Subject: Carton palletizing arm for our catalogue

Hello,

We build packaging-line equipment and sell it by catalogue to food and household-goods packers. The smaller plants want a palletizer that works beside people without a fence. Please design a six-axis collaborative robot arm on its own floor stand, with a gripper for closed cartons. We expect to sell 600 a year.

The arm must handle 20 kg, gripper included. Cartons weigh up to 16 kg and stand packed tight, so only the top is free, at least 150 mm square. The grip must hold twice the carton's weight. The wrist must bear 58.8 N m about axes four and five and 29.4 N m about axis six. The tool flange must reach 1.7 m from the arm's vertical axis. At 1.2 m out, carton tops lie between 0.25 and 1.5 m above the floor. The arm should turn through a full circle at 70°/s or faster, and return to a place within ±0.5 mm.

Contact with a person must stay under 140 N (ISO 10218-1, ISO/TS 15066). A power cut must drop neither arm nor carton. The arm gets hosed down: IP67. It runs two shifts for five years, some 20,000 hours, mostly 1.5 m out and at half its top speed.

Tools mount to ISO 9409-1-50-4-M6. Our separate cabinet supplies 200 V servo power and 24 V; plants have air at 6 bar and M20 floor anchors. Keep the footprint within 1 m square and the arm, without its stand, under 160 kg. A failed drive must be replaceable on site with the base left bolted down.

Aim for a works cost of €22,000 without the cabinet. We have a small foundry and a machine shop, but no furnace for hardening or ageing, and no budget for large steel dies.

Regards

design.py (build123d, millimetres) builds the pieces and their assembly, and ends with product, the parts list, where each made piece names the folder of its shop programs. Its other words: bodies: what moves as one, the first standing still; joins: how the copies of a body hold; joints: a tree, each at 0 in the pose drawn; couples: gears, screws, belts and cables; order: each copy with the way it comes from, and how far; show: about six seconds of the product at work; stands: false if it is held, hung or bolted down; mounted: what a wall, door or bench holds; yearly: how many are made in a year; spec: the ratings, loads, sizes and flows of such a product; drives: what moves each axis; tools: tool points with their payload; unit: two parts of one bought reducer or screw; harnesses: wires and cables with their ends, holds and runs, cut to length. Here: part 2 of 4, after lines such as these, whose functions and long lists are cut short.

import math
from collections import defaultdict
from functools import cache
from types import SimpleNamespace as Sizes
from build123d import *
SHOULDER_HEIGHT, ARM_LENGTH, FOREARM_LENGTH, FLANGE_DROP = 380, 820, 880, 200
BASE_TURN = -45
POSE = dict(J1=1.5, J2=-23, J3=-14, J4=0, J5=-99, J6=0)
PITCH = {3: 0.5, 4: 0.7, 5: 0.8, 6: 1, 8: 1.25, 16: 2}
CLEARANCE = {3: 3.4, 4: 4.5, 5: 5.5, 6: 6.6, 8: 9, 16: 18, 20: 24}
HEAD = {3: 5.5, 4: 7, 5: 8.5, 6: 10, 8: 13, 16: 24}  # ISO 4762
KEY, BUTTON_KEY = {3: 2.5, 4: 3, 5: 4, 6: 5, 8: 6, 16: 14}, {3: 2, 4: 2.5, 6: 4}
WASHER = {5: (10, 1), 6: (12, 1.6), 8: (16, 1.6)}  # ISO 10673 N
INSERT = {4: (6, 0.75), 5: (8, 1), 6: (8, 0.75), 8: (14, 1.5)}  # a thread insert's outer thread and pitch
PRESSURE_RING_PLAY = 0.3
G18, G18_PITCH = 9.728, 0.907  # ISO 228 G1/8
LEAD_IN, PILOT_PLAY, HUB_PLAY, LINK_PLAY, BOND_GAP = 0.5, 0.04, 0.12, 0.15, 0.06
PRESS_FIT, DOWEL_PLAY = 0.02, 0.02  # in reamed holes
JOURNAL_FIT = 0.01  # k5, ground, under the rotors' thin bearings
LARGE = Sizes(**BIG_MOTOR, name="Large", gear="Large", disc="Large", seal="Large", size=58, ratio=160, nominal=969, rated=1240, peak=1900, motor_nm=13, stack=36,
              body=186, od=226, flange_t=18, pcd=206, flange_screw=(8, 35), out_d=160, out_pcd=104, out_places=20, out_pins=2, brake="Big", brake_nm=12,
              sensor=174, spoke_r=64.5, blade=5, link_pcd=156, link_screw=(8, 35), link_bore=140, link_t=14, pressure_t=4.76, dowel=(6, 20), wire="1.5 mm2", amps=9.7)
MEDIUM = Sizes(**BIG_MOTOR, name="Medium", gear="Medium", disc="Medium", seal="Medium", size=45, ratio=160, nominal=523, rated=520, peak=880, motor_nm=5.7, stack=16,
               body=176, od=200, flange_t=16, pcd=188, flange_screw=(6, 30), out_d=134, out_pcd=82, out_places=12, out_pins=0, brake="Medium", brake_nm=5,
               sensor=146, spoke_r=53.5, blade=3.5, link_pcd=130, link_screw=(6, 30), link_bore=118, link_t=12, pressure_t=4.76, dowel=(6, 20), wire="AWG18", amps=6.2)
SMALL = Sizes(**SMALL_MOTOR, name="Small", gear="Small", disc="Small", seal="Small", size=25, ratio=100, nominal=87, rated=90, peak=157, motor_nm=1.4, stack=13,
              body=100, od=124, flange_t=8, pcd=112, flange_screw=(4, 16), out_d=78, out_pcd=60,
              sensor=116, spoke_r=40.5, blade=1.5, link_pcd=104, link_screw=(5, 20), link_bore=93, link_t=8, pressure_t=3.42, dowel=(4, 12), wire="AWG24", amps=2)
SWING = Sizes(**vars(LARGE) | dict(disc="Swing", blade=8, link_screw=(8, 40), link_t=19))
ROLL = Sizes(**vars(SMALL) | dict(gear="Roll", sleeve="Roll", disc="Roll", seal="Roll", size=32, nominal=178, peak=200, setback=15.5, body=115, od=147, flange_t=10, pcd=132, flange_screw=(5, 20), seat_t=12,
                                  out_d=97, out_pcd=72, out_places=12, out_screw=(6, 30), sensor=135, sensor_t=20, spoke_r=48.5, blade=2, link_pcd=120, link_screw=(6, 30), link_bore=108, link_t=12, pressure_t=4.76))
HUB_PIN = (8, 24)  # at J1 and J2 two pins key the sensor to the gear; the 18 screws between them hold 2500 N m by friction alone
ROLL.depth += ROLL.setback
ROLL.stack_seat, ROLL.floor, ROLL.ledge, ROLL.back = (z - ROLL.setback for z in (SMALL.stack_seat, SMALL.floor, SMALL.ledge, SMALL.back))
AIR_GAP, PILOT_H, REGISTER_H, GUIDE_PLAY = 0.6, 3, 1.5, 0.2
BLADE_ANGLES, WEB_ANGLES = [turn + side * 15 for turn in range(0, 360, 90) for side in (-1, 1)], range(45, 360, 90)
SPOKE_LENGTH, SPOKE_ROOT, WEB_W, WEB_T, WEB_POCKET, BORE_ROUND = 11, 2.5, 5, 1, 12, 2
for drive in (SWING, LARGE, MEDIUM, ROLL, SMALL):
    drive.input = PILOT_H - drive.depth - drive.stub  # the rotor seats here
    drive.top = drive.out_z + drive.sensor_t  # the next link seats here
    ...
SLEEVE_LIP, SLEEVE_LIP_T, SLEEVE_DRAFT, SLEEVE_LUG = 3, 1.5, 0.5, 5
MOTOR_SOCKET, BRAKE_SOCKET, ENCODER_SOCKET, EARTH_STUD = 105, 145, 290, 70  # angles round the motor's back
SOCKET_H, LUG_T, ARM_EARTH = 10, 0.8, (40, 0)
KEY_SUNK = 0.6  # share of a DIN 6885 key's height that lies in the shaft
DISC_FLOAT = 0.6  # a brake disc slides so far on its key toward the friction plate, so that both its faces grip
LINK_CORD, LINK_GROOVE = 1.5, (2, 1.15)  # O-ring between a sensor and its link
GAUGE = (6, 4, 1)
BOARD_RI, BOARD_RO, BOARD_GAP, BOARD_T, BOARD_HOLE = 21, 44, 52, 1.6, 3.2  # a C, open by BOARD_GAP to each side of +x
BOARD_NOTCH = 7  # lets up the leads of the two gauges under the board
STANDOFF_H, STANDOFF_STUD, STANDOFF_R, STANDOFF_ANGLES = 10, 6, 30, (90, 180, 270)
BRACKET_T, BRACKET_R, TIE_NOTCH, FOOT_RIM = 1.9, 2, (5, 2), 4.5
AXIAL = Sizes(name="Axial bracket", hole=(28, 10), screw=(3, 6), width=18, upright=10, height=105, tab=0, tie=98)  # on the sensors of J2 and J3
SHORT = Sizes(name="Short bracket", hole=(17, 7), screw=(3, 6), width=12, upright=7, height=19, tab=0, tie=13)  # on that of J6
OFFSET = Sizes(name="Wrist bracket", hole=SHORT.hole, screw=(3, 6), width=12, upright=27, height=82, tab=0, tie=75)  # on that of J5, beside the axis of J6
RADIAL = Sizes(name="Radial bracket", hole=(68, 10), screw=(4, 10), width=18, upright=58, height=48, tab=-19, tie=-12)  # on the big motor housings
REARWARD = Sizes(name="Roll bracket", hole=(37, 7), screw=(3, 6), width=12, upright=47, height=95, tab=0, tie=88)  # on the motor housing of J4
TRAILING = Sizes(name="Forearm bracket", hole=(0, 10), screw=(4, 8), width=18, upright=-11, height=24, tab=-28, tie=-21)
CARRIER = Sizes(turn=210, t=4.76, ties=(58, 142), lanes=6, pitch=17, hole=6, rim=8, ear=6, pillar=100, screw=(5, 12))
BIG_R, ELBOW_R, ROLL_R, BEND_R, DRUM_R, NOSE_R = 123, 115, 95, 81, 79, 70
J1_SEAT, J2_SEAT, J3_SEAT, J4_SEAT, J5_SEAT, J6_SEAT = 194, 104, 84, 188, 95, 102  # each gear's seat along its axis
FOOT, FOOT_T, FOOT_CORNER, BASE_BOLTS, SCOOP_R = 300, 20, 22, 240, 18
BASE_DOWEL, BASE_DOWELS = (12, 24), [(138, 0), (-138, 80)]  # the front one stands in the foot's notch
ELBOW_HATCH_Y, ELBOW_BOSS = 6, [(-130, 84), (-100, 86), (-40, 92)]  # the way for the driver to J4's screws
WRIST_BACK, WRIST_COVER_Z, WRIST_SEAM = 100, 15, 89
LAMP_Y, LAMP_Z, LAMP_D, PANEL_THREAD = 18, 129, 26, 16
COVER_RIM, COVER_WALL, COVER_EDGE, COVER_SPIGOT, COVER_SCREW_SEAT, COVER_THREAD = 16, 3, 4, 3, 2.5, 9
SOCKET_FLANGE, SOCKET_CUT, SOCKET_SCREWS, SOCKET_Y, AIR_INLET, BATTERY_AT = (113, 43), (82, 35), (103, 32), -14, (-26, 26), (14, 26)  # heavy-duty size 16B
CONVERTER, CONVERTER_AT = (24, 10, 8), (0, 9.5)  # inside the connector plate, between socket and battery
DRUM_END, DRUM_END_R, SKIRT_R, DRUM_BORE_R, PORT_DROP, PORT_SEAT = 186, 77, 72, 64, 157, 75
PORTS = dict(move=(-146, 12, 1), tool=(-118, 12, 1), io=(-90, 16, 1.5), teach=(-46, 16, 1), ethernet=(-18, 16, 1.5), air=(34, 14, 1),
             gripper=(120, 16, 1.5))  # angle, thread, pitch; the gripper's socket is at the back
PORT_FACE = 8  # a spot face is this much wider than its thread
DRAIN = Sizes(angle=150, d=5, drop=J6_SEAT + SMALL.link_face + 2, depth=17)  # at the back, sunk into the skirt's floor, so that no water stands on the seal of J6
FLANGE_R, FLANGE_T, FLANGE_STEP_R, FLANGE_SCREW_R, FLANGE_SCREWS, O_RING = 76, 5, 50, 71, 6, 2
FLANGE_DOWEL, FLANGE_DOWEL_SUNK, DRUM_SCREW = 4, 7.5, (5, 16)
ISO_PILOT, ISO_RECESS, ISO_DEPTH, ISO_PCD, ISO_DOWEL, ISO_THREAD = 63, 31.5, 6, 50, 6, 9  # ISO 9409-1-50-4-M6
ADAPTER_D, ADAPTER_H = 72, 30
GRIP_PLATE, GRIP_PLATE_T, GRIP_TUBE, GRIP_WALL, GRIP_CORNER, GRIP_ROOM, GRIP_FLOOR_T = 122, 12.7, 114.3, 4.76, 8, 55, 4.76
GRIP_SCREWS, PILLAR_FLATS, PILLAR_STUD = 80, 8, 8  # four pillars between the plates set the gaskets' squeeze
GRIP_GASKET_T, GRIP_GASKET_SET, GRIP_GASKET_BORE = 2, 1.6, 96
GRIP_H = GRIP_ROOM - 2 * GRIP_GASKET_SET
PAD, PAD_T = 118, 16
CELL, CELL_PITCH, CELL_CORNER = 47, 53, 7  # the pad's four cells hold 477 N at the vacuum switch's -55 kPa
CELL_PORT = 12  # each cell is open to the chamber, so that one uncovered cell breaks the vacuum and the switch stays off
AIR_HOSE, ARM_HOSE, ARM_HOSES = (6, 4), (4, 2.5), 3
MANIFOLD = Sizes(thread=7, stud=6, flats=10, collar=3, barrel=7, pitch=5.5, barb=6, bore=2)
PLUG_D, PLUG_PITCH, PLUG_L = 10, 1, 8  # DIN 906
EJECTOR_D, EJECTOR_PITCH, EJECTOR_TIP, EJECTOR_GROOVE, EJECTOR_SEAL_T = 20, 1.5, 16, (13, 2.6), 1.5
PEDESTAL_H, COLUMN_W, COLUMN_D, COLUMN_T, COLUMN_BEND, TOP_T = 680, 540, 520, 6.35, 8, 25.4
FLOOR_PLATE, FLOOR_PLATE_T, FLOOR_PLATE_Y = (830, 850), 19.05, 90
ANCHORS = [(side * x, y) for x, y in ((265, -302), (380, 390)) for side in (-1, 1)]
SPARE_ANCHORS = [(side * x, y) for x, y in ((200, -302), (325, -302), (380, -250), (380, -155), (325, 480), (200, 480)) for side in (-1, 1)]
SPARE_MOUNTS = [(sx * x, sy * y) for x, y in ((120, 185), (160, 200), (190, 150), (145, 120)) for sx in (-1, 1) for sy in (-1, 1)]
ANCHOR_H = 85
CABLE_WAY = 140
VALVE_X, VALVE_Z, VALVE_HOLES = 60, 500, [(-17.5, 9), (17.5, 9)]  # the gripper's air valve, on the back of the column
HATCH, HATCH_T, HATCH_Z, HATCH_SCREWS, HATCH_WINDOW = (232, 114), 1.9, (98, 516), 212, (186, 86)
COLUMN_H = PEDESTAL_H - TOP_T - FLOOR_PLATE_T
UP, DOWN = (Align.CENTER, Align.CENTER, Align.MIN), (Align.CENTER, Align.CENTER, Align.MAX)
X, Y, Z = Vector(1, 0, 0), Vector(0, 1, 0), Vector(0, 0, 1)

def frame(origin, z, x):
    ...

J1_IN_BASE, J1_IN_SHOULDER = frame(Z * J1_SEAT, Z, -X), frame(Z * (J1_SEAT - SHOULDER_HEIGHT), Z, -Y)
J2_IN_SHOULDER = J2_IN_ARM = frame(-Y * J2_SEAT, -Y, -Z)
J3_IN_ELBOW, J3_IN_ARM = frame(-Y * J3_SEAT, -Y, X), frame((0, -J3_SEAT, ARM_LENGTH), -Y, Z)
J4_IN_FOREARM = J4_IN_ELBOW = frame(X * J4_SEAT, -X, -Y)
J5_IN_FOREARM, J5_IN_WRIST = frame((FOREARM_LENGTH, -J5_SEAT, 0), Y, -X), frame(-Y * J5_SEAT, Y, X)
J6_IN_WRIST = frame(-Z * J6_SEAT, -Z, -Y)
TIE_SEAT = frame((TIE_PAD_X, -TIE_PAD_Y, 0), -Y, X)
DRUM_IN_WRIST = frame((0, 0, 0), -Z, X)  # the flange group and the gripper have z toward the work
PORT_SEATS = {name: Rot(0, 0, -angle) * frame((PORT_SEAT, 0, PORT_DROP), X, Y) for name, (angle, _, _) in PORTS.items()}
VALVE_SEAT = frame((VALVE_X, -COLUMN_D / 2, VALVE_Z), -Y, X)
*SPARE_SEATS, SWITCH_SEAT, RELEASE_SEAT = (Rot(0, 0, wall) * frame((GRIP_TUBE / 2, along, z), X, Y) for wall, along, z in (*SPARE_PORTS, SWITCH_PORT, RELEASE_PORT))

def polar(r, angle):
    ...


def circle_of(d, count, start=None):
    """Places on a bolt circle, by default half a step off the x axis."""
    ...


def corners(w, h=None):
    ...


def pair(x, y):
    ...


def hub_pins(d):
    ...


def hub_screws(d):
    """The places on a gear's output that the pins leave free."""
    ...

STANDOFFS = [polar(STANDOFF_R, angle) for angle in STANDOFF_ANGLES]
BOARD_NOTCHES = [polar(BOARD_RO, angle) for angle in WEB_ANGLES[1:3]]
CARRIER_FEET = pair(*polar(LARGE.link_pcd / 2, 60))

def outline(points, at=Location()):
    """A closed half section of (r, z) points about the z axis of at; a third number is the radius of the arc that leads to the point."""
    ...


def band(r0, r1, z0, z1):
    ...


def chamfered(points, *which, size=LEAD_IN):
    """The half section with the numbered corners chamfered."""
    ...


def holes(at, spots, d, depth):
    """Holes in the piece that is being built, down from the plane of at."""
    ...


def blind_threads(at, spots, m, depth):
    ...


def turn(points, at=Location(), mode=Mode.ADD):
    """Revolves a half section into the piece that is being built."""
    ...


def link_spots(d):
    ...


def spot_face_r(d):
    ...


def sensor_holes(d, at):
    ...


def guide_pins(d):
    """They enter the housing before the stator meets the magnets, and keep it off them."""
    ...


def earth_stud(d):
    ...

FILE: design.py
def rotor_shaft_section(d):
    """From the back: seats for encoder ring, brake disc, bearing and magnets; the recess in front centres it on the gear's input flange."""
    magnets, lip, shoulder = d.stack_seat - 2, d.back + d.bearing_w, brake_hub(d)[1] + DISC_FLOAT
    brake, code, seat = (d.journal - d.shaft_step - HUB_PLAY) / 2, (d.journal - 2 * d.shaft_step - PILOT_PLAY) / 2, (d.rotor_bore - BOND_GAP) / 2
    journal, recess, end, floor = (d.journal + JOURNAL_FIT) / 2, (d.shaft + PILOT_PLAY) / 2, d.back - d.brake_h - 4, d.input - PILOT_H - 0.5
    return chamfered([(d.bore / 2, end), (code, end), (code, end + 3.5), (brake, end + 3.5), (brake, shoulder), (journal, shoulder), (journal, lip), (d.journal / 2 + 1, lip),
                      (d.journal / 2 + 1, rotor_back(d)), (d.rotor_bore / 2 + 1, rotor_back(d)), (d.rotor_bore / 2 + 1, magnets), (seat, magnets), (seat, d.input), (recess, d.input),
                      (recess, floor), (d.bore / 2, floor)], 1, 3, 5, 12, 13, size=0.3)


def brake_hub(d):
    """The two ends of the brake disc's hub, released."""
    return d.back - d.brake_h, d.back - 1


def rotor_back(d):
    return d.stack_seat - 3.5


def keyway(d):
    """The middle of the keyway's floor, with x along the shaft."""
    return frame(((d.journal - d.shaft_step) / 2 - KEY_SUNK * d.key[0], 0, d.back - 1 - d.brake_h / 2), X, Z)


def make_rotor_shaft(d):
    with BuildPart() as shaft:
        revolve(outline(rotor_shaft_section(d)))
        holes(Pos(0, 0, d.input), circle_of(d.in_pcd, 6), CLEARANCE[d.in_screw[0]], d.input - rotor_back(d))
        with BuildSketch(Plane(keyway(d))):
            SlotOverall(d.key[1], d.key[0])
        extrude(amount=d.key[0], mode=Mode.SUBTRACT)
    return shaft.part


def torque_sensor_section(d):
    bore, pilot, hub, rim = d.cable_bore / 2, (d.pilot - PILOT_PLAY) / 2, d.spoke_r - SPOKE_LENGTH / 2 - 1, (d.sensor - LINK_PLAY) / 2
    groove_r, groove_z = d.sensor / 2 - LINK_GROOVE[0], d.top - LINK_GROOVE[1]
    return chamfered([(bore, d.out_z - PILOT_H + 0.2), (pilot, d.out_z - PILOT_H + 0.2), (pilot, d.out_z), (hub, d.out_z), (hub, d.out_z + d.relief), (rim, d.out_z + d.relief),
                      (rim, groove_z), (groove_r, groove_z), (groove_r, d.top), (bore + BORE_ROUND, d.top), (bore, d.top - BORE_ROUND, -BORE_ROUND)], 1, 6, size=0.3)


def sensor_windows(d):
    with BuildSketch() as windows:
        Circle(d.spoke_r + SPOKE_LENGTH / 2)
        Circle(d.spoke_r - SPOKE_LENGTH / 2, mode=Mode.SUBTRACT)
        for angle in (*BLADE_ANGLES, *WEB_ANGLES):
            with Locations(Rot(0, 0, angle) * Pos(d.spoke_r, 0)):
                Rectangle(2 * SPOKE_LENGTH, WEB_W if angle in WEB_ANGLES else d.blade, mode=Mode.SUBTRACT)
        fillet(windows.edges().filter_by(GeomType.LINE).vertices(), SPOKE_ROOT)
    return windows.sketch


def web_spots(d):
    return [polar(d.spoke_r, angle) for angle in WEB_ANGLES]


def web_depth(d):
    return (d.sensor_t - d.relief - WEB_T) / 2


def sensor_threads(d):
    return STANDOFFS + ([] if d in (SWING, ROLL) else pair(*(SHORT if d is SMALL else AXIAL).hole))


def make_torque_sensor(d):
    """The gear drives the inner flange and the outer one carries the next link; the webs between them are gauged."""
    with BuildPart() as sensor:
        revolve(outline(torque_sensor_section(d)))
        top = Pos(0, 0, d.top)
        for face in (top, frame(Z * (d.out_z + d.relief), -Z, X)):
            holes(face, web_spots(d), WEB_POCKET, web_depth(d))
        extrude(top * sensor_windows(d), d.sensor_t, dir=-Z, mode=Mode.SUBTRACT)
        holes(top, hub_screws(d), CLEARANCE[d.out_screw[0]], d.sensor_t)
        if d.out_pins:
            holes(top, hub_pins(d), HUB_PIN[0] + DOWEL_PLAY, d.sensor_t)
        holes(top, link_spots(d), d.link_screw[0], d.sensor_t)
        holes(top, [(-d.link_pcd / 2, 0)], d.dowel[0] - PRESS_FIT, d.sensor_t)
        blind_threads(top, sensor_threads(d), 3, STANDOFF_STUD + 1)
        if d is LARGE:
            blind_threads(top, [ARM_EARTH], d.earth_screw[0], COVER_THREAD)
    return sensor.part


def make_pressure_ring(d):
    """Spreads the screws' preload over a link's cast flange; the large one also carries the pillars of the coupling frame."""
    top = Pos(0, 0, d.pressure_t)
    with BuildPart() as ring:
        with BuildSketch():
            Circle(spot_face_r(d) - PRESSURE_RING_PLAY)
            Circle(d.link_bore / 2, mode=Mode.SUBTRACT)
        extrude(amount=d.pressure_t)
        holes(top, link_spots(d), CLEARANCE[d.link_screw[0]], d.pressure_t)
        if d is LARGE:
            holes(top * Rot(0, 0, CARRIER.turn), CARRIER_FEET, CARRIER.screw[0], d.pressure_t)
    return ring.part


def seal_ring_section(d, r):
    seat, seal, top = (d.spigot + 2 * BOND_GAP) / 2, d.sensor / 2 + d.seal_h, d.face + d.ring_w
    roof, floor = d.face + d.spigot_h + 0.5, top - d.seal_w
    return chamfered([(seat, d.face), (r, d.face), (r, top), (seal, top), (seal, floor), (seal - 3, floor), (seal - 3, roof), (seat, roof)], 0, 1, 2, 3)


SEAL_RINGS = {"Large seal ring": (LARGE, BIG_R), "Elbow seal ring": (MEDIUM, ELBOW_R),
              "Roll seal ring": (ROLL, ROLL_R), "Bend seal ring": (SMALL, BEND_R), "Tool seal ring": (SMALL, NOSE_R)}


def make_seal_ring(name):
    with BuildPart() as ring:
        revolve(outline(seal_ring_section(*SEAL_RINGS[name])))
    return ring.part


def cable_sleeve_section(d):
    top, end, r = d.out_z - PILOT_H + 0.2, d.end + 0.5, d.sleeve_od / 2
    taper = round((top - end) * math.tan(math.radians(SLEEVE_DRAFT)) + 0.05, 1)
    return [(r - taper - d.sleeve_wall, end), (r - taper, end), (r, top - SLEEVE_LIP_T), (r + SLEEVE_LIP, top - SLEEVE_LIP_T), (r + SLEEVE_LIP, top), (r - d.sleeve_wall, top)]


def make_cable_sleeve(d):
    """Keeps the harness off the spinning hollow shaft; its lip is trapped between gear and sensor, and a lug keys it to the gear's output."""
    section = cable_sleeve_section(d)
    lip, top = section[-2]
    with BuildPart() as sleeve:
        revolve(outline(section))
        with Locations((-lip, 0, top)):
            Cylinder(SLEEVE_LUG / 2, SLEEVE_LIP_T, align=DOWN)
    return sleeve.part


def bracket_foot(b):
    return 2 * FOOT_RIM, 2 * (b.hole[1] + FOOT_RIM)


def make_bracket(b):
    """A foot on two screws and a bent strap with a waist for a cable tie."""
    half = BRACKET_T / 2
    path = [(b.hole[0], half), (b.upright, half), (b.upright, b.height)] + [(b.upright + b.tab, b.height)] * bool(b.tab)
    with BuildPart() as bracket:
        with BuildLine(Plane.XZ) as middle:
            FilletPolyline(*path, radius=BRACKET_R + half)
        with BuildSketch(Plane((b.hole[0], 0, half), x_dir=Y, z_dir=X)):
            Rectangle(b.width, BRACKET_T)
        sweep(path=middle.wire())
        with BuildSketch():
            with Locations((b.hole[0], 0)):
                RectangleRounded(*bracket_foot(b), FOOT_RIM - 0.5)
        extrude(amount=BRACKET_T)
        holes(Pos(0, 0, BRACKET_T), pair(*b.hole), CLEARANCE[b.screw[0]], BRACKET_T)
        x, z = (b.upright + b.tie, b.height) if b.tab else (b.upright, b.tie)
        with Locations((x, b.width / 2, z), (x, -b.width / 2, z)):
            Box(TIE_NOTCH[0], 2 * TIE_NOTCH[1], TIE_NOTCH[0], mode=Mode.SUBTRACT)
    return bracket.part


def make_coupling_frame():
    c, (near, far) = CARRIER, CARRIER.ties
    across = c.lanes * c.pitch
    with BuildPart() as carrier:
        with BuildSketch():
            with Locations(((near + far) / 2, 0)):
                RectangleRounded(far - near + 2 * c.rim, across + 2 * c.rim, c.rim)
            for foot, root in zip(CARRIER_FEET, pair(near, across / 2)):
                SlotCenterPoint((Vector(foot) + root) / 2, foot, 2 * c.ear)
            with Locations(((near + far) / 2, 0)):
                RectangleRounded(far - near - 2 * c.rim, across, c.hole / 2, mode=Mode.SUBTRACT)
                with GridLocations(far - near, c.pitch, 2, c.lanes + 1):
                    Circle(c.hole / 2, mode=Mode.SUBTRACT)
        extrude(amount=c.t)
        holes(Pos(0, 0, c.t), CARRIER_FEET, CLEARANCE[c.screw[0]], c.t)
    return carrier.part


def make_sensor_board():
    with BuildPart() as board:
        with BuildSketch():
            Circle(BOARD_RO)
            Circle(BOARD_RI, mode=Mode.SUBTRACT)
            Polygon((0, 0), polar(2 * BOARD_RO, -BOARD_GAP), polar(2 * BOARD_RO, BOARD_GAP), align=None, mode=Mode.SUBTRACT)
            with Locations(*BOARD_NOTCHES):
                Circle(BOARD_NOTCH, mode=Mode.SUBTRACT)
        extrude(amount=BOARD_T)
        holes(Pos(0, 0, BOARD_T), STANDOFFS, BOARD_HOLE, BOARD_T)
    return board.part


# ---------------------------------------------------------------- bought pieces of a drive
def gear_inside(d):
    """Pitch radius of the teeth, the middle and half diagonal of the rollers, and the underside of the output ring."""
    return d.size * 1.27, d.out_z / 2 + 1, d.out_z / 6, 3


def make_gear_case(d):
    """Circular spline, outer race and input cover."""
    pitch, race, roller, _ = gear_inside(d)
    r, inner, pilot, rear = (d.body - LINK_PLAY) / 2, d.out_d / 2 + 0.3, d.stator / 2, -d.depth
    with BuildPart() as case:
        turn(chamfered([(d.shaft / 2 + 0.3, rear), (pilot - 1.5, rear), (pilot - 1.5, rear - PILOT_H), (pilot, rear - PILOT_H), (pilot, rear), (r, rear), (r, 0), (d.od / 2, 0), (d.od / 2, d.flange_t),
                        (r, d.flange_t), (r, d.out_z - 1), (inner, d.out_z - 1), (inner, race + roller), (inner + roller, race), (inner, race - roller), (inner, 0.4 * rear), (pitch + 0.2, 0.4 * rear),
                        (pitch + 0.2, 0.85 * rear), (d.shaft / 2 + 0.3, 0.85 * rear)], 5, 8, 10))
        holes(Pos(0, 0, d.flange_t), circle_of(d.pcd, d.bolts), CLEARANCE[d.flange_screw[0]], d.flange_t)
        holes(Pos(0, 0, rear + 12), circle_of(d.housing_pcd, 4), d.housing_screw[0], 12)
        holes(Pos(0, 0, rear + d.guide_sunk), guide_pins(d), d.guide[0] - PRESS_FIT, d.guide_sunk)
    return case.part


def make_gear_rollers(d):
    """The crossed rollers, as one ring"""
    _, race, roller, _ = gear_inside(d)
    r = d.out_d / 2 + 0.15
    with BuildPart() as rollers:
        turn([(r - roller, race), (r + 0.075, race - roller - 0.075), (r + roller + 0.15, race), (r + 0.075, race + roller + 0.075)])
    return rollers.part


def make_gear_output(d):
    _, race, roller, under = gear_inside(d)
    r, seat, lip = d.out_d / 2, d.out_z - PILOT_H, d.sleeve_od / 2 + SLEEVE_LIP + 0.2
    floor = seat + 0.2 - SLEEVE_LIP_T
    with BuildPart() as output:
        turn(chamfered([(d.shaft / 2 + 0.3, under), (r, under), (r, race - roller), (r - roller, race), (r, race + roller), (r, d.out_z), (d.pilot / 2, d.out_z), (d.pilot / 2, seat), (lip, seat),
                        (lip, floor), (d.bore / 2, floor), (d.bore / 2, floor - 3), (d.shaft / 2 + 0.3, floor - 3)], 5, 6))
        holes(Pos(0, 0, d.out_z), hub_screws(d), d.out_screw[0], 2 * d.out_screw[0])
        if d.out_pins:
            holes(Pos(0, 0, d.out_z), hub_pins(d), HUB_PIN[0] - PRESS_FIT, HUB_PIN[1] / 2)
        holes(Pos(0, 0, seat), [(-d.sleeve_od / 2 - SLEEVE_LIP, 0)], SLEEVE_LUG + 0.2, seat - floor)
    return output.part


def make_flexspline(d):
    pitch, _, _, under = gear_inside(d)
    boss, wall = d.shaft / 2 + 2, d.size / 50
    with BuildPart() as cup:
        turn([(boss, under), (boss, under - 3), (0.75 * pitch, under - 3), (0.75 * pitch, under - 1 - wall), (pitch - wall, under - 1 - wall), (pitch - wall, -0.8 * d.depth), (pitch, -0.8 * d.depth),
              (pitch, under - 1), (0.75 * pitch, under - 1), (0.75 * pitch, under)])
    return cup.part


def make_wave_generator(d):
    cam, r = gear_inside(d)[0] - d.size / 50 - 0.2, d.shaft / 2
    with BuildPart() as generator:
        turn(chamfered([(d.bore / 2, d.input - PILOT_H), (r, d.input - PILOT_H), (r, d.input), (d.in_d / 2, d.input), (d.in_d / 2, -d.depth - 1), (r, -d.depth - 1),
                        (r, -0.75 * d.depth), (cam, -0.75 * d.depth), (cam, -0.45 * d.depth), (r, -0.45 * d.depth), (r, d.out_z - 8), (d.bore / 2, d.out_z - 8)], 1))
        holes(Pos(0, 0, -d.depth - 1), circle_of(d.in_pcd, 6), d.in_screw[0], d.stub)
    return generator.part


def make_stator(d):
    with BuildPart() as stack:
        turn(band(d.gap_d / 2, d.stator / 2, d.stack_seat, d.stack_seat + d.stack))
        with Locations((0, 0, d.stack_seat)):
            with PolarLocations(d.gap_d / 2, d.slots):
                Box(2.4, 1.2, d.stack, align=UP, mode=Mode.SUBTRACT)
    return stack.part


def make_windings(d):
    """Both end windings, and the post that brings their leads to a socket behind the housing."""
    with BuildPart() as windings:
        for z in (d.stack_seat - d.winding, d.stack_seat + d.stack):
            turn(chamfered(band(d.gap_d / 2 + 0.5, d.stator / 2 - d.rim, z, z + d.winding), 0, 1, 2, 3))
        with Locations(Rot(0, 0, MOTOR_SOCKET) * Pos(d.post_r, 0, d.back - SOCKET_H)):
            Box(d.post_w, d.post_w, d.stack_seat - d.winding + 1 - d.back + SOCKET_H, align=UP)
    return windings.part


def make_magnet_ring(d):
    r = d.gap_d / 2 - AIR_GAP
    with BuildPart() as rotor:
        turn(band(d.rotor_bore / 2, r, d.stack_seat - 2, d.stack_seat + d.stack + 2))
        with Locations((0, 0, d.stack_seat - 2)):
            with PolarLocations(r, d.slots * 2 // 3):
                Box(5, 0.6, d.stack + 4, align=UP, mode=Mode.SUBTRACT)
    return rotor.part


def make_bearing_ring(d, outer):
    middle = (d.journal + d.bearing_od) / 4
    radii = (middle + 0.1, d.bearing_od / 2) if outer else (d.journal / 2, middle - 0.1)
    with BuildPart() as ring:
        turn(chamfered(band(*radii, d.back, d.back + d.bearing_w), 0, 1, 2, 3, size=0.3))
    return ring.part


def brake_disc_sizes(d):
    """Radii of hub and disc, and the disc's two faces."""
    return d.journal / 2 + 3, d.brake_pcd / 2 - 3.5, d.back - 0.18 * d.brake_h, d.back - 0.34 * d.brake_h


def register_spigot(d, z):
    """Centres the brake in the motor housing, and the encoder in the brake."""
    turn(chamfered(band(d.bearing_od / 2 + 0.2, d.register / 2, z, z + REGISTER_H - 0.2), 2, size=0.3))


def make_brake(d):
    """Friction plate, armature and coil body, released."""
    hub, disc, upper, lower = brake_disc_sizes(d)
    rear = d.back - d.brake_h
    with BuildPart() as brake:
        turn(band(hub + 1, d.brake_od / 2, rear, d.back))
        register_spigot(d, d.back)
        turn(band(0, (d.register + PILOT_PLAY) / 2, rear, rear + REGISTER_H), mode=Mode.SUBTRACT)
        turn(band(0, disc + 0.5, lower - 0.15, upper + 0.15), mode=Mode.SUBTRACT)
        turn(band(d.brake_od / 2 - 1, d.brake_od, lower - 0.15, upper + 0.15), mode=Mode.SUBTRACT)
        holes(Pos(0, 0, d.back), circle_of(d.brake_pcd, 3), CLEARANCE[d.brake_screw[0]], d.brake_h)
        with Locations(Rot(0, 0, BRAKE_SOCKET) * Pos(d.brake_od / 2 + 3, 0, rear)):
            Box(8, 8, 7, align=UP)
    return brake.part


def make_brake_disc(d):
    hub, disc, upper, lower = brake_disc_sizes(d)
    with BuildPart() as rotor:
        turn(band((d.journal - d.shaft_step) / 2, hub, *brake_hub(d)))
        turn(band(hub, disc, lower, upper))
        with Locations(keyway(d)):
            Box(2 * d.brake_h, d.key[0] + DOWEL_PLAY, d.key[0] + 0.2, align=UP, mode=Mode.SUBTRACT)
    return rotor.part


def make_key(width, length):
    """DIN 6885 A."""
    with BuildPart() as key:
        with BuildSketch():
            SlotOverall(length, width)
        extrude(amount=width)
    return key.part


def make_encoder(d):
    front, m = d.back - d.brake_h, d.brake_screw[0]
    with BuildPart() as encoder:
        turn(band(0, d.brake_od / 2, d.end, front))
        register_spigot(d, front)
        turn([(0, d.end), (d.bore / 2 - 1, d.end), (d.bore / 2 - 1, front - 5), (d.code_od / 2 + 0.5, front - 5), (d.code_od / 2 + 0.5, front), (0, front)], mode=Mode.SUBTRACT)
        holes(Pos(0, 0, front), circle_of(d.brake_pcd, 3), CLEARANCE[m], d.encoder_h)
        holes(Pos(0, 0, d.end + m), circle_of(d.brake_pcd, 3), HEAD[m] + 0.5, m)
        with Locations(Rot(0, 0, ENCODER_SOCKET) * Pos(d.brake_od / 2 + 3, 0, d.end)):
            Box(8, 13, 6, align=UP)
    return encoder.part


def make_encoder_ring(d):
    front = d.back - d.brake_h
    with BuildPart() as ring:
        turn(band(d.journal / 2 - d.shaft_step, d.code_od / 2, front - 4, front - 0.5))
    return ring.part


def make_lip_seal(d):
    r, top = (d.sensor - LINK_PLAY) / 2, d.face + d.ring_w
    outer, low = d.sensor / 2 + d.seal_h, top - d.seal_w
    with BuildPart() as seal:
        turn([(r + 1.5, low), (outer, low), (outer, top), (outer - 1.5, top), (outer - 1.5, low + 1.5), (r + 2.5, low + 1.5), (r + 1.8, top - 0.5), (r + 0.6, top - 0.5), (r, top - 1.2), (r, top - 1.6)])
    return seal.part


def make_gauge_bridge():
    with BuildPart() as gauge:
        Box(*GAUGE, align=UP)
    return gauge.part


# ---------------------------------------------------------------- flange group and gripper
def flange_drum_section():
    d, top = SMALL, WRIST_SEAM + 1
    face, seat = J6_SEAT + d.link_face, J6_SEAT + d.top
    groove_r, groove_z = DRUM_BORE_R + 0.8 * O_RING, DRUM_END - 1.35 * O_RING
    return chamfered([(SKIRT_R, top), (DRUM_R, top), (DRUM_R, seat), (DRUM_END_R, DRUM_END), (groove_r, DRUM_END), (groove_r, groove_z), (DRUM_BORE_R, groove_z), (DRUM_BORE_R, seat + d.link_t),
                      (d.link_bore / 2, seat + d.link_t), (d.link_bore / 2, seat), (d.sensor / 2, seat), (d.sensor / 2, face), (SKIRT_R, face)], 0, 1, 3, 11)


def make_flange_drum():
    with BuildPart() as drum:
        revolve(outline(flange_drum_section()))
        sensor_holes(SMALL, Pos(0, 0, J6_SEAT))
        blind_threads(Pos(0, 0, DRUM_END), circle_of(2 * FLANGE_SCREW_R, FLANGE_SCREWS), 4, COVER_THREAD)
        holes(Pos(0, 0, DRUM_END), [(FLANGE_SCREW_R, 0)], FLANGE_DOWEL - PRESS_FIT, COVER_THREAD)
        for name, (_, thread, _) in PORTS.items():
            holes(PORT_SEATS[name] * Pos(0, 0, 5), [(0, 0)], thread + PORT_FACE, 5)
            holes(PORT_SEATS[name], [(0, 0)], thread, PORT_SEAT - DRUM_BORE_R + 2)
        holes(Rot(0, 0, -DRAIN.angle) * frame((DRUM_R, 0, DRAIN.drop), X, Y), [(0, 0)], DRAIN.d, DRAIN.depth)
    return drum.part


def tool_flange_section():
    spigot, plate, step = DRUM_BORE_R - PILOT_PLAY / 2, DRUM_END + FLANGE_T, FLANGE_DROP - ISO_DEPTH
    return chamfered([(0, DRUM_END), (spigot - 4, DRUM_END), (spigot - 4, DRUM_END - 5), (spigot, DRUM_END - 5), (spigot, DRUM_END), (FLANGE_R, DRUM_END), (FLANGE_R, plate), (FLANGE_STEP_R, plate), (FLANGE_STEP_R, step),
                      (ISO_PILOT / 2, step), (ISO_PILOT / 2, FLANGE_DROP), (ISO_RECESS / 2, FLANGE_DROP), (ISO_RECESS / 2, step), (0, step)], 3, 6, 8, 10, 11)


def make_tool_flange():
    with BuildPart() as flange:
        revolve(outline(tool_flange_section()))
        holes(Pos(0, 0, DRUM_END + FLANGE_T), circle_of(2 * FLANGE_SCREW_R, FLANGE_SCREWS), CLEARANCE[4], FLANGE_T)
        holes(Pos(0, 0, DRUM_END + FLANGE_T), [(FLANGE_SCREW_R, 0)], FLANGE_DOWEL + DOWEL_PLAY, FLANGE_T)
        blind_threads(Pos(0, 0, FLANGE_DROP), circle_of(ISO_PCD, 4), 6, ISO_THREAD)
        holes(Pos(0, 0, FLANGE_DROP), [(ISO_PCD / 2, 0)], ISO_DOWEL, ISO_THREAD)
    return flange.part


def gripper_adapter_section():
    spigot = (ISO_RECESS - PILOT_PLAY) / 2
    return chamfered([(0, 1 - ISO_DEPTH), (spigot, 1 - ISO_DEPTH), (spigot, 0), (ADAPTER_D / 2, 0), (ADAPTER_D / 2, ADAPTER_H), (0, ADAPTER_H)], 1, 3, 4)


def make_gripper_adapter():
    with BuildPart() as adapter:
        revolve(outline(gripper_adapter_section()))
        holes(Pos(0, 0, ADAPTER_H), circle_of(ISO_PCD, 4), CLEARANCE[6], ADAPTER_H)
        holes(Pos(0, 0, 14), [(ISO_PCD / 2, 0)], ISO_DOWEL - PRESS_FIT, 14)
    return adapter.part


def make_gripper_plate():
    with BuildPart() as plate:
        with BuildSketch():
            RectangleRounded(GRIP_PLATE, GRIP_PLATE, GRIP_CORNER)
        extrude(amount=GRIP_PLATE_T)
        holes(Pos(0, 0, GRIP_PLATE_T), circle_of(ISO_PCD, 4), CLEARANCE[6], GRIP_PLATE_T)
        blind_threads(Pos(0, 0, GRIP_PLATE_T), corners(GRIP_SCREWS), 5, PILLAR_STUD + 0.5)
    return plate.part


def make_gripper_body():
    """The vacuum chamber: a length of square tube that the ejector crosses."""
    with BuildPart() as tube:
        with BuildSketch():
            RectangleRounded(GRIP_TUBE, GRIP_TUBE, GRIP_CORNER)
            RectangleRounded(GRIP_TUBE - 2 * GRIP_WALL, GRIP_TUBE - 2 * GRIP_WALL, GRIP_CORNER - GRIP_WALL, mode=Mode.SUBTRACT)
        extrude(amount=GRIP_H)
        for side, d in ((-1, EJECTOR_D), (1, EJECTOR_TIP)):
            holes(frame((0, side * GRIP_TUBE / 2, GRIP_H / 2), Y * side, X), [(0, 0)], d, GRIP_WALL)
        for seat in SPARE_SEATS:
            holes(seat, [(0, 0)], PLUG_D, GRIP_WALL)
        for seat in (SWITCH_SEAT, RELEASE_SEAT):
            holes(seat, [(0, 0)], G18, GRIP_WALL)
    return tube.part


def make_gripper_gasket():
    with BuildPart() as gasket:
        with BuildSketch():
            RectangleRounded(GRIP_TUBE + 1, GRIP_TUBE + 1, GRIP_CORNER)
            Circle(GRIP_GASKET_BORE / 2, mode=Mode.SUBTRACT)
        extrude(amount=GRIP_GASKET_T)
        holes(Pos(0, 0, GRIP_GASKET_T), corners(GRIP_SCREWS), PILLAR_FLATS + 1.5, GRIP_GASKET_T)
    return gasket.part

def make_suction_plate():
    with BuildPart() as plate:
        with BuildSketch():
            RectangleRounded(PAD, PAD, GRIP_CORNER)
        extrude(amount=GRIP_FLOOR_T)
        holes(Pos(0, 0, GRIP_FLOOR_T), corners(CELL_PITCH), CELL_PORT, GRIP_FLOOR_T)
        holes(Pos(0, 0, GRIP_FLOOR_T), corners(GRIP_SCREWS), CLEARANCE[5], GRIP_FLOOR_T)
    return plate.part


def make_foam_pad():
    with BuildPart() as pad:
        with BuildSketch():
            RectangleRounded(PAD, PAD, GRIP_CORNER)
            with Locations(*corners(CELL_PITCH)):
                RectangleRounded(CELL, CELL, CELL_CORNER, mode=Mode.SUBTRACT)
        extrude(amount=PAD_T)
    return pad.part


def hexagon(across, z0, z1, mode=Mode.ADD):
    with BuildSketch(Plane.XY.offset(z0)) as sketch:
        RegularPolygon(across / 2, 6, major_radius=False)
    extrude(sketch.sketch, z1 - z0, dir=Z, mode=mode)


EJECTOR_RING = GRIP_WALL / 2 - GRIP_TUBE - EJECTOR_SEAL_T  # its O-ring lies in the far wall


def make_ejector():
    """Air enters at the head, draws through the slots in the middle, past a non-return flap, and leaves by the silencer at the tip."""
    r, tip, half = EJECTOR_D / 2, (EJECTOR_TIP - 0.2) / 2, EJECTOR_GROOVE[1] / 2
    with BuildPart() as ejector:
        turn([(4.5, -GRIP_TUBE - 3), (tip, -GRIP_TUBE - 3), (tip, -10), (r, -10), (r, 0), (6, 0), (6, 16), (2, 16), (1, -30)])
        turn(band(EJECTOR_GROOVE[0] / 2, r, EJECTOR_RING - half, EJECTOR_RING + half), mode=Mode.SUBTRACT)
        hexagon(24, 0, 6)
        holes(Pos(0, 0, 16), [(0, 0)], AIR_HOSE[0], 14)
        with Locations((0, 0, -GRIP_TUBE / 2)):
            Box(EJECTOR_D, 4, 24, mode=Mode.SUBTRACT)
    return ejector.part


VACUUM_SWITCH, RELEASE_VALVE, VACUUM_BORE = (16, 32), (20, 38), 3.5  # diameter and height


def make_vacuum_unit(size):
    """A switch or valve on a G1/8 stud; its inside isn't drawn"""
    r, height = size[0] / 2, size[1]
    with BuildPart() as unit:
        hexagon(14, 0, 6)
        turn(chamfered([(0, -6), (G18 / 2, -6), (G18 / 2, 6), (r, 6), (r, height), (0, height)], 1, 4))
        holes(frame(-Z * 6, -Z, X), [(0, 0)], VACUUM_BORE, 6)
    return unit.part


def make_port_plug():
    with BuildPart() as plug:
        turn(chamfered(band(0, PLUG_D / 2, -PLUG_L, 0), 1, 2))
        hexagon(5, -4, 0, Mode.SUBTRACT)
    return plug.part


REGULATOR_GAUGE, REGULATOR_OUTLET = (48, 32), (26, 0, 22)  # the dial's diameter and its distance from the union


def make_regulator():
    dial, along = REGULATOR_GAUGE
    with BuildPart() as regulator:
        turn([(0, -6), (G18 / 2, -6), (G18 / 2, 0), (8, 0), (8, 6), (19, 6), (19, 44), (15, 52), (15, 72), (12, 75), (0, 75)])
        turn([(0, 0), (7, 0), (7, 20), (dial / 2, 20), (dial / 2, 36), (dial / 2 - 3, 36), (dial / 2 - 3, 34), (0, 34)], frame(Z * along, -X, Z))
        turn(band(0, 6, 0, REGULATOR_OUTLET[0]), frame(Z * REGULATOR_OUTLET[2], X, Z))
    return regulator.part


UNION_OUT, PORT_TAIL = 8, 16  # the union passes the forearm with the wrist folded; the tails lie behind the wall


def make_air_union():
    """A bulkhead fitting: G1/8 outside, M7 inside."""
    with BuildPart() as union:
        hexagon(17, 0, UNION_OUT)
        turn([(0, -PORT_TAIL), (6, -PORT_TAIL), (6, -11), (PORTS["air"][1] / 2, -11), (PORTS["air"][1] / 2, 0), (0, 0)])
        holes(Pos(0, 0, UNION_OUT), [(0, 0)], G18, 8)
        holes(Pos(0, 0, UNION_OUT), [(0, 0)], AIR_HOSE[1], UNION_OUT + PORT_TAIL)
        holes(Pos(0, 0, -PORT_TAIL) * Rot(180, 0, 0), [(0, 0)], MANIFOLD.thread, MANIFOLD.stud + 1)
    return union.part


BARB_TIPS = Pos(0, 0, MANIFOLD.collar + MANIFOLD.barrel + MANIFOLD.barb)


def make_hose_manifold():
    """Its stud is tightened by the hexagon; on that swivels a barrel with a row of barbs."""
    m, barbs = MANIFOLD, [(MANIFOLD.pitch * (k + 1), 0) for k in range(ARM_HOSES)]
    middle = m.collar + m.barrel / 2
    with BuildPart() as manifold:
        hexagon(m.flats, 0, m.collar)
        Cylinder(m.thread / 2, m.stud, align=DOWN)
        for spot in barbs:
            turn([(0, -m.barb), (1.4, -m.barb), (1.4, -3), (1.7, -3), (ARM_HOSE[1] / 2, 0), (0, 0)], BARB_TIPS * Pos(*spot))
        with Locations(frame((barbs[-1][0] / 2, 0, middle), X, Y)):
            Box(m.barrel, m.barrel, barbs[-1][0] + m.barrel)
            Cylinder(m.barrel / 2 - 1, barbs[-1][0] + m.barrel - 2, mode=Mode.SUBTRACT)
        holes(Pos(0, 0, middle), [(0, 0)], AIR_HOSE[1], m.stud + middle)
        holes(BARB_TIPS, barbs, m.bore, m.barb + m.barrel / 2)
    return manifold.part


FITTING_H = 16


def make_hose_fitting():
    with BuildPart() as fitting:
        hexagon(13, 0, FITTING_H - 4)
        turn([(0, -6), (G18 / 2, -6), (G18 / 2, 0), (5.5, 0), (5.5, FITTING_H), (0, FITTING_H)])
        holes(Pos(0, 0, FITTING_H), [(0, 0)], 4, FITTING_H + 6)
    return fitting.part


VALVE_BODY, VALVE_PORT, VALVE_CAP, VALVE_PILOT, VALVE_COIL = (44, 27, 18), 8, 5, 12, 26
VALVE_OUTLET, VALVE_SUPPLY, VALVE_EXHAUST = (frame((x, side * VALVE_BODY[1] / 2, VALVE_BODY[2] / 2), Y * side, X) for x, side in ((0, 1), (-VALVE_PORT, -1), (VALVE_PORT, -1)))
VALVE_GLAND = frame((68, 27.5, VALVE_BODY[2] / 2), X, Y)


def make_valve_body():
    with BuildPart() as valve:
        with Locations(((VALVE_PILOT - VALVE_CAP) / 2, 0)):
            Box(VALVE_CAP + VALVE_BODY[0] + VALVE_PILOT, *VALVE_BODY[1:], align=UP)
        fillet(valve.edges().filter_by(Axis.X), 1)
        holes(Pos(0, 0, VALVE_BODY[2]), VALVE_HOLES, 3.3, VALVE_BODY[2])
        for port in (VALVE_OUTLET, VALVE_SUPPLY, VALVE_EXHAUST):
            holes(port, [(0, 0)], G18, 8)
    return valve.part


def make_valve_coil():
    """The coil with its nut, and the plug with its gland."""
    end, middle = VALVE_BODY[0] / 2 + VALVE_PILOT + VALVE_COIL, VALVE_BODY[2] / 2
    with BuildPart() as coil:
        for y, inset in ((0, 0), (VALVE_COIL, 2)):
            with Locations((end - VALVE_COIL / 2, y, middle)):
                Box(VALVE_COIL - inset, VALVE_COIL, VALVE_BODY[2] - 0.4 - inset)
        turn(band(0, 6, 0, 4), frame((end, 0, middle), X, Y))
        turn(band(0, 6.5, -12, 0), VALVE_GLAND)
    return coil.part


def make_silencer():
    with BuildPart() as silencer:
        hexagon(12, 0, 4)
        turn([(0, -6), (G18 / 2, -6), (G18 / 2, 0), (5.5, 4), (4, 18), (0, 18)])
    return silencer.part


def make_button(thread):
    r = thread / 2
    with BuildPart() as button:
        turn([(0, -PORT_TAIL), (r - 1.5, -PORT_TAIL), (r - 1.5, -11), (r, -11), (r, 0), (r + 3, 0), (r + 3, 4), (r + 1.5, 5.5), (r - 1, 5.5), (r - 1, 4.5), (r - 1.5, 4.5), (r - 1.5, 8), (0, 8.5)])
    return button.part


def make_m12_socket(pins):
    with BuildPart() as socket:
        turn([(0, -PORT_TAIL), (6, -PORT_TAIL), (6, -11), (PANEL_THREAD / 2, -11), (PANEL_THREAD / 2, 0), (11, 0), (11, 3), (7.5, 3), (7.5, 7), (6, 7), (6, -2), (4.2, -2), (4.2, 6), (0, 6)])
        holes(Pos(0, 0, 6), circle_of(5.5, pins), 1, 6)
    return socket.part


def make_lamp():
    with BuildPart() as lamp:
        turn([(0, -PORT_TAIL), (6, -PORT_TAIL), (6, -11), (PANEL_THREAD / 2, -11), (PANEL_THREAD / 2, 0), (LAMP_D / 2, 0), (LAMP_D / 2, 3), (0, 12, -14)])
    return lamp.part


SOCKET_REAR, SOCKET_FRONT, HOOD, HOOD_END = 14, 26, (93.5, 43), 96
MODULE, FRAME_EARTH = (14.6, 33), (35, 0)
MODULES = dict(motors=(2, 4), wrist=(3, 4), signals=(3, 9), feedback=(3, 9))  # columns and rows of crimp contacts: 16 A, 10 A, and two screened modules of 4 A
MODULE_X = {name: (k - 1.5) * MODULE[0] for k, name in enumerate(MODULES)}


def make_base_socket():
    """Housing, earthed frame and four modules."""
    with BuildPart() as socket:
        with BuildSketch():
            RectangleRounded(*SOCKET_FLANGE, 4)
        extrude(amount=5)
        with BuildSketch():
            RectangleRounded(*HOOD, 5)
        extrude(amount=SOCKET_FRONT)
        Box(SOCKET_CUT[0] - 2, MODULE[1], SOCKET_REAR, align=DOWN)
        with Locations(*[(x, 0, -SOCKET_REAR) for x in MODULE_X.values()]):
            Box(MODULE[0] - 0.6, MODULE[1] - 2, 2, align=DOWN)
        holes(Pos(0, 0, 5), corners(*SOCKET_SCREWS), CLEARANCE[4], 5)
        holes(Pos(0, 0, COVER_THREAD - SOCKET_REAR), [FRAME_EARTH], 4, COVER_THREAD)
    return socket.part


def make_base_plug():
    """The hood on the robot cable, without the two levers that latch it to the socket"""
    with BuildPart() as hood:
        with BuildSketch(Plane.XY.offset(SOCKET_FRONT)):
            RectangleRounded(*HOOD, 6)
        extrude(amount=50, taper=3)
        hexagon(32, SOCKET_FRONT + 50, HOOD_END - 8)
        turn([(0, HOOD_END - 8), (15, HOOD_END - 8), (13, HOOD_END), (0, HOOD_END)])
    return hood.part


def make_converter():
    """Makes the sensor boards' 5 V from the cabinet's 24 V."""
    with BuildPart() as converter:
        Box(*CONVERTER, align=DOWN)
    return converter.part


BATTERY_D, BATTERY_L, CLIP, CLIP_WALL, CLIP_MOUTH = 15, 51, 20, 1.5, 13.5


def make_battery_pack():
    with BuildPart() as battery:
        turn(chamfered(band(0, BATTERY_D / 2, -BATTERY_L / 2, BATTERY_L / 2), 1, 2, size=1), frame((0, 0, 0), X, Y))
    return battery.part


def make_battery_clip():
    with BuildPart() as clip:
        with BuildSketch(Plane.YZ):
            Circle(BATTERY_D / 2 + CLIP_WALL)
            with Locations((0, BATTERY_D / 2 + CLIP_WALL)):
                Rectangle(CLIP, CLIP_WALL)
            Circle(BATTERY_D / 2, mode=Mode.SUBTRACT)
            Rectangle(CLIP_MOUTH, BATTERY_D, align=(Align.CENTER, Align.MAX), mode=Mode.SUBTRACT)
        extrude(amount=CLIP / 2, both=True)
    return clip.part


# ---------------------------------------------------------------- pedestal
def make_foot_plate():
    with BuildPart() as plate:
        with BuildSketch():
            with Locations((0, FLOOR_PLATE_Y)):
                RectangleRounded(*FLOOR_PLATE, 10)
        extrude(amount=FLOOR_PLATE_T)
        holes(Pos(0, 0, FLOOR_PLATE_T), ANCHORS + SPARE_ANCHORS, CLEARANCE[20], FLOOR_PLATE_T)
    return plate.part


def column_half(windows):
    """A channel, open toward +y; two are welded edge to edge."""
    with BuildPart() as half:
        with BuildSketch():
            RectangleRounded(COLUMN_W, COLUMN_D, COLUMN_BEND + COLUMN_T)
            RectangleRounded(COLUMN_W - 2 * COLUMN_T, COLUMN_D - 2 * COLUMN_T, COLUMN_BEND, mode=Mode.SUBTRACT)
            Rectangle(COLUMN_W, COLUMN_D, align=(Align.CENTER, Align.MIN), mode=Mode.SUBTRACT)
        extrude(amount=COLUMN_H)
        for z in windows:
            seat = frame((0, -COLUMN_D / 2, z - FLOOR_PLATE_T), -Y, X)
            with BuildSketch(Plane(seat)):
                RectangleRounded(*HATCH_WINDOW, 10)
            extrude(amount=-COLUMN_T, mode=Mode.SUBTRACT)
            holes(seat, circle_of(HATCH_SCREWS, 2, 0), 6, COLUMN_T)
    return half.part


def make_column_front():
    return column_half(HATCH_Z)


def make_column_back():
    with BuildPart() as back:
        add(column_half(()))
        holes(VALVE_SEAT, VALVE_HOLES, 3, COLUMN_T)
    return back.part


def make_top_plate():
    with BuildPart() as plate:
        with BuildSketch():
            RectangleRounded(COLUMN_W, COLUMN_D, COLUMN_BEND + COLUMN_T)
            Circle(CABLE_WAY / 2, mode=Mode.SUBTRACT)
        extrude(amount=TOP_T)
        under_base = Pos(0, 0, TOP_T) * Rot(0, 0, BASE_TURN)
        holes(under_base, corners(BASE_BOLTS), 16, TOP_T)
        holes(under_base, BASE_DOWELS, BASE_DOWEL[0] - PRESS_FIT, TOP_T)
        holes(Pos(0, 0, TOP_T), SPARE_MOUNTS, 8, TOP_T)
    return plate.part


def make_hatch():
    with BuildPart() as hatch:
        with BuildSketch():
            RectangleRounded(*HATCH, 4)
        extrude(amount=HATCH_T)
        holes(Pos(0, 0, HATCH_T), circle_of(HATCH_SCREWS, 2, 0), CLEARANCE[6], HATCH_T)
    return hatch.part


# ---------------------------------------------------------------- standard parts
def make_screw(m, length):
    """ISO 4762."""
    with BuildPart() as screw:
        turn(chamfered([(0, -length), (m / 2, -length), (m / 2, 0), (HEAD[m] / 2, 0), (HEAD[m] / 2, m), (0, m)], 1, 4, size=m / 10))
        hexagon(KEY[m], 0.45 * m, m, Mode.SUBTRACT)
    return screw.part


def make_washer_screw(m, length):
    """ISO 10644: a cap screw with a captive washer, which bears on z = 0."""
    outside, t = WASHER[m]
    with BuildPart() as screw:
        add(Pos(0, 0, t) * make_screw(m, length))
        Cylinder(outside / 2, t, align=UP)
    return screw.part


def make_button_screw(m, length):
    """ISO 7380."""
    with BuildPart() as screw:
        turn(chamfered([(0, -length), (m / 2, -length), (m / 2, 0), (0.95 * m, 0), (0.95 * m, 0.08 * m), (0.4 * m, 0.55 * m, -m), (0, 0.55 * m)], 1, size=m / 10))
        hexagon(BUTTON_KEY[m], 0.2 * m, m, Mode.SUBTRACT)
    return screw.part


def make_pin(d, length):
    with BuildPart() as pin:
        turn(chamfered(band(0, d / 2, 0, length), 1, 2))
    return pin.part


def make_washer(bore, outside, t):
    with BuildPart() as washer:
        turn(band(bore / 2, outside / 2, 0, t))
    return washer.part


def insert_size(d):
    return d.flange_screw[0], d.seat_t


def make_thread_insert(m, length):
    with BuildPart() as insert:
        turn(chamfered(band(m / 2, INSERT[m][0] / 2, -length, 0), 1, 3, size=0.3))
    return insert.part


def make_anchor():
    """The part of a floor anchor that stands above the floor."""
    with BuildPart() as rod:
        turn(chamfered(band(0, 10, -ANCHOR_H, 0), 2, size=1.5))
    return rod.part


def make_anchor_nut():
    with BuildPart() as nut:
        hexagon(30, 0, 18)
        turn(chamfered(band(10, 17.4, 0, 18), 1, 2, size=2), mode=Mode.INTERSECT)
    return nut.part


def make_standoff(m, flats, height, stud):
    with BuildPart() as standoff:
        hexagon(flats, 0, height)
        Cylinder(m / 2, stud, align=DOWN)
        holes(Pos(0, 0, height), [(0, 0)], m, 2 * m)
    return standoff.part


def make_o_ring(bore, cord):
    with BuildPart() as ring:
        Torus((bore + cord) / 2, cord / 2)
    return ring.part


def link_ring(d):
    return d.sensor - 2 * LINK_GROOVE[0], LINK_CORD


# ---------------------------------------------------------------- where everything goes, in the order of assembly
BASE = Pos(0, 0, PEDESTAL_H) * Rot(0, 0, BASE_TURN)
SHOULDER = BASE * Pos(0, 0, SHOULDER_HEIGHT) * Rot(0, 0, POSE["J1"])
ARM = SHOULDER * Rot(0, POSE["J2"], 0)
ELBOW = ARM * Pos(0, 0, ARM_LENGTH) * Rot(0, -POSE["J3"], 0)
FOREARM = ELBOW * Rot(POSE["J4"], 0, 0)
WRIST = FOREARM * Pos(FOREARM_LENGTH, 0, 0) * Rot(0, -POSE["J5"] - 90, 0)
TOOL = WRIST * DRUM_IN_WRIST * Rot(0, 0, POSE["J6"])
FLIP = Rot(180, 0, 0)
# case, output: the drive's frame in the link that holds the gear, and in the link on its sensor; rear, front: its cable brackets; bundle: the harness's radius there
JOINTS = dict(
    J1=Sizes(d=SWING, case=BASE * J1_IN_BASE, output=SHOULDER * J1_IN_SHOULDER, holder="base", driven="shoulder", ring="Large seal ring", rear=RADIAL, front=None, bundle=9),
    J2=Sizes(d=LARGE, case=SHOULDER * J2_IN_SHOULDER * Rot(0, 0, -90), output=ARM * J2_IN_ARM, holder="shoulder", driven="lower arm", ring="Large seal ring", rear=RADIAL, front=AXIAL, bundle=8),
    J3=Sizes(d=MEDIUM, case=ELBOW * J3_IN_ELBOW * Rot(0, 0, 90), output=ARM * J3_IN_ARM, holder="elbow", driven="lower arm", ring="Elbow seal ring", rear=RADIAL, front=AXIAL, bundle=8),
    J4=Sizes(d=ROLL, case=FOREARM * J4_IN_FOREARM, output=ELBOW * J4_IN_ELBOW, holder="forearm", driven="elbow", ring="Roll seal ring", rear=REARWARD, front=None, bundle=3),
    J5=Sizes(d=SMALL, case=FOREARM * J5_IN_FOREARM, output=WRIST * J5_IN_WRIST, holder="forearm", driven="wrist", ring="Bend seal ring", rear=TRAILING, front=OFFSET, bundle=6.5),
    J6=Sizes(d=SMALL, case=WRIST * J6_IN_WRIST, output=TOOL * Pos(0, 0, J6_SEAT), holder="wrist", driven="tool", ring="Tool seal ring", rear=None, front=SHORT, bundle=6))
for joint in JOINTS.values():
    joint.rear_seat = joint.case * FLIP * Pos(0, 0, -joint.d.back)
JOINTS["J5"].rear_seat = FOREARM * TIE_SEAT  # far enough from the wrist to give the harness length to twist
LINKS = ["base", "shoulder", "lower arm", "elbow", "forearm", "wrist", "tool"]
PLACES, BODIES, JOINS, GROUPS, SCREWS = defaultdict(list), defaultdict(list), [], [], {}


def point(at, *xyz):
    return [round(v, 3) for v in (at * Pos(*xyz)).position]


def way(at, *xyz):
    return [round(v, 6) for v in (at * Pos(*xyz)).position - at.position]


def put(piece, body_name, at, spots=((0, 0),), z=0):
    """Places copies of a piece on a body, and gives their names."""
    names = []
    for x, y in spots:
        PLACES[piece].append(at * Pos(x, y, z))
        names.append(f"{piece}-{len(PLACES[piece])}")
    BODIES[body_name] += names
    return names


def step(names, at, travel, side=1):
    return {"put": names, "from": way(at, 0, 0, side), "travel": travel}


def fit(piece, body_name, at, spots=((0, 0),), z=0, travel=60):
    return step(put(piece, body_name, at, spots, z), at, travel)


def bought(name, material, finish, grams, threads=()):
    return {"bought": name, "material": material, "finish": finish, "grams": grams, **({"threads": list(threads)} if threads else {})}


def threads(spots, d, z0, z1, pitch=None, male=False):
    return [{"male": male, "d": d, "pitch": pitch or PITCH[d], "from": [x, y, z0], "to": [x, y, z1]} for x, y in spots]


def screws(size, body_name, at, spots, z=0, travel=60, standard="ISO4762"):
    piece = f"{'Cap' if standard == 'ISO4762' else 'Button'} screw M{size[0]}x{size[1]}"
    SCREWS[piece] = {"bought": f"{standard} M{size[0]}x{size[1]}", **({} if standard == "ISO4762" else {"finish": "stainless steel"})}
    return fit(piece, body_name, at, spots, z, travel)


def group(name, steps):
    GROUPS.append({"group": name, "steps": steps})
    return ["@" + name]


def join(first, second, how):
    JOINS.extend([a, b, how] for a in first for b in second)


def build_drive(tag):
    """Gear, motor, brake and encoder are put together on the bench, and go into their link as one."""
    j = JOINTS[tag]
    d, at, rotor, back = j.d, j.case, f"{tag} rotor", j.case * FLIP
    fixed, spinning = (lambda piece: put(piece, j.holder, at, z=-d.setback)), (lambda piece: put(piece, rotor, at, z=-d.setback))
    j.generator, j.flexspline = put(f"{d.gear} wave generator", rotor, at), put(f"{d.gear} flexspline", j.driven, j.output)
    gear = put(f"{d.gear} gear case", j.holder, at) + put(f"{d.gear} crossed rollers", j.holder, at) + put(f"{d.gear} gear output", j.driven, j.output) + j.flexspline + j.generator
    shaft, j.magnets = spinning(f"{d.frame} rotor shaft"), spinning(f"{d.name} magnet ring")
    housing, j.stator, j.windings = fixed(f"{d.frame} motor housing"), fixed(f"{d.name} stator"), fixed(f"{d.name} windings")
    outer, inner = fixed(f"{d.frame} bearing outer ring"), spinning(f"{d.frame} bearing inner ring")
    j.brake, disc = fixed(f"{d.brake} brake"), spinning(f"{d.brake} brake disc")
    j.encoder, code = fixed(f"{d.frame} encoder"), spinning(f"{d.frame} encoder ring")
    join(j.magnets, shaft, "glue")
    join(j.stator, housing, "glue")
    join(code, shaft, "glue")  # a retaining compound that lets go for service, as on the bearing
    join(outer, housing, "glue")
    join(inner, shaft, "press")
    earth = screws(d.earth_screw, j.holder, at * Pos(*earth_stud(d), d.back) * FLIP, [(0, 0)], LUG_T)
    j.earth = earth["put"]
    guides = fit("Dowel %dx%d" % d.guide, j.holder, back, guide_pins(d), d.depth - d.guide_sunk)
    join(guides["put"], gear[:1], "press")
    keys = [fit("Hub pin", j.driven, j.output, hub_pins(d), d.out_z - HUB_PIN[1] / 2)] if d.out_pins else []
    for pressed in keys:
        join(pressed["put"], gear[2:3], "press")
    steps = [{"put": gear}, *keys, guides,
             step(group(f"{tag} rotor set", [{"put": shaft}, step(j.magnets, at, 50)]), back, 30),
             screws(d.in_screw, rotor, back, circle_of(d.in_pcd, 6), -rotor_back(d), 100),
             step(group(f"{tag} stator set", [{"put": housing}, step(j.stator + j.windings, at, 80)]), back, 110),
             step(outer + inner, back, 50), fit(f"{d.frame} key", rotor, at * keyway(d), travel=10), step(j.brake + disc, back, 40), step(j.encoder + code, back, 20),
             screws(d.brake_screw, j.holder, back, circle_of(d.brake_pcd, 3), -d.end - d.brake_screw[0]),
             screws(d.housing_screw, j.holder, back, circle_of(d.housing_pcd, 4), -d.ledge, 110), earth]
    before = []
    if j.rear:
        way_in = [way(j.rear_seat, *move) for move in ((0, 0, 10), (-j.rear.tab, 0, 0), (0, 0, 110)) if any(move)]
        bracket = [{"put": put(j.rear.name, j.holder, j.rear_seat), "path": way_in}, screws(j.rear.screw, j.holder, j.rear_seat, pair(*j.rear.hole), BRACKET_T, 110)]
        j.rear_bracket = bracket[0]["put"]
        (before if tag == "J5" else steps).extend(bracket)
    return [*before, step(group(f"{tag} drive", steps), at, 200)]


def gauge_places(j):
    return [j.output * Rot(0, 0, angle) * Pos(j.d.spoke_r, 0, j.d.top - web_depth(j.d)) for angle in WEB_ANGLES]


def fit_drive(tag, casting):
    """The drive, then sleeve, torque sensor, seal and board."""
    j = JOINTS[tag]
    d, out, board_z = j.d, j.output, j.d.top + STANDOFF_H
    sensor = put(f"{d.disc} torque sensor", j.driven, out)
    dowel = put("Dowel %dx%d" % d.dowel, j.driven, out, [(-d.link_pcd / 2, 0)], d.top - d.dowel[1] / 2)
    j.gauges = [put("Gauge bridge", j.driven, at)[0] for at in gauge_places(j)]
    j.board = put("Sensor board", j.driven, out, z=board_z)
    ring, seal = put(j.ring, j.holder, j.case), put(f"{d.seal} lip seal", j.holder, j.case)
    join(dowel, sensor, "press")
    join(j.gauges, sensor, "glue")
    join(seal, ring, "press")  # its rubber jacket is drawn at the bore's size
    join(ring, [casting + "-1"], "glue")  # liquid gasket, which is cut to take the drive out
    steps = [fit("Thread insert M%dx%d" % insert_size(d), j.holder, j.case, circle_of(d.pcd, d.bolts)), *build_drive(tag),
             screws(d.flange_screw, j.holder, j.case, circle_of(d.pcd, d.bolts), d.flange_t),
             fit(f"{d.sleeve} cable sleeve", j.driven, out, travel=200),
             step(group(f"{tag} sensor", [{"put": sensor}, step(dowel + j.gauges, out, 30)]), out, 30),
             screws(d.out_screw, j.driven, out, hub_screws(d), d.top),
             step(group(f"{tag} seal", [{"put": ring}, step(seal, out, 20)]), out, 50),
             fit(f"{d.seal} link O-ring", j.driven, out, z=d.top - LINK_GROOVE[1] / 2),
             fit("Standoff", j.driven, out, STANDOFFS, d.top),
             step(j.board, out, 30),
             screws((3, 6), j.driven, out, STANDOFFS, board_z + BOARD_T)]
    if j.front:
        bracket = [fit(j.front.name, j.driven, out, z=d.top), screws(j.front.screw, j.driven, out, pair(*j.front.hole), d.top + BRACKET_T, 110)]
        j.front_bracket = bracket[0]["put"]
        steps += bracket
    return steps


def washer_screws(size, body_name, at, spots, z):
    m, length = size
    piece = f"Washer screw M{m}x{length}"
    SCREWS[piece] = bought(f"socket cap screw with captive washer 300 HV, ISO 10644 M{m} x {length}, 10.9", "alloy steel", "blackened steel", round(m * m * (length + 2.5 * m) / 170, 1),
                           threads([(0, 0)], m, 0, WASHER[m][1] - length, male=True))
    return fit(piece, body_name, at, spots, z, 300)


RING_WAYS = dict(J1=[(0, 0, 115), (300, 0, 0)], J4=[(0, 0, 30), (-ELBOW_HATCH_Y, 0, 0), (0, 0, 300)], J5=[(0, 0, 100), (0, -WRIST_COVER_Z, 0), (0, 0, 200)])


def fasten_link(tag):
    """The pressure ring and screws that hold a casting on its sensor go in by its far opening; in the shoulder that is J2's bore, at any angle of J1."""
    j = JOINTS[tag]
    d, seat = j.d, j.d.top + j.d.link_t
    path = [way(j.output, *move) for move in RING_WAYS.get(tag, [(0, 0, 300)])]
    ring = put(f"{d.seal} pressure ring", j.driven, j.output, z=seat)
    bolts = washer_screws(d.link_screw, j.driven, j.output, link_spots(d), seat + d.pressure_t)
    return [{"put": ring, "path": path}, {"put": bolts["put"], "path": path} if tag == "J1" else bolts]
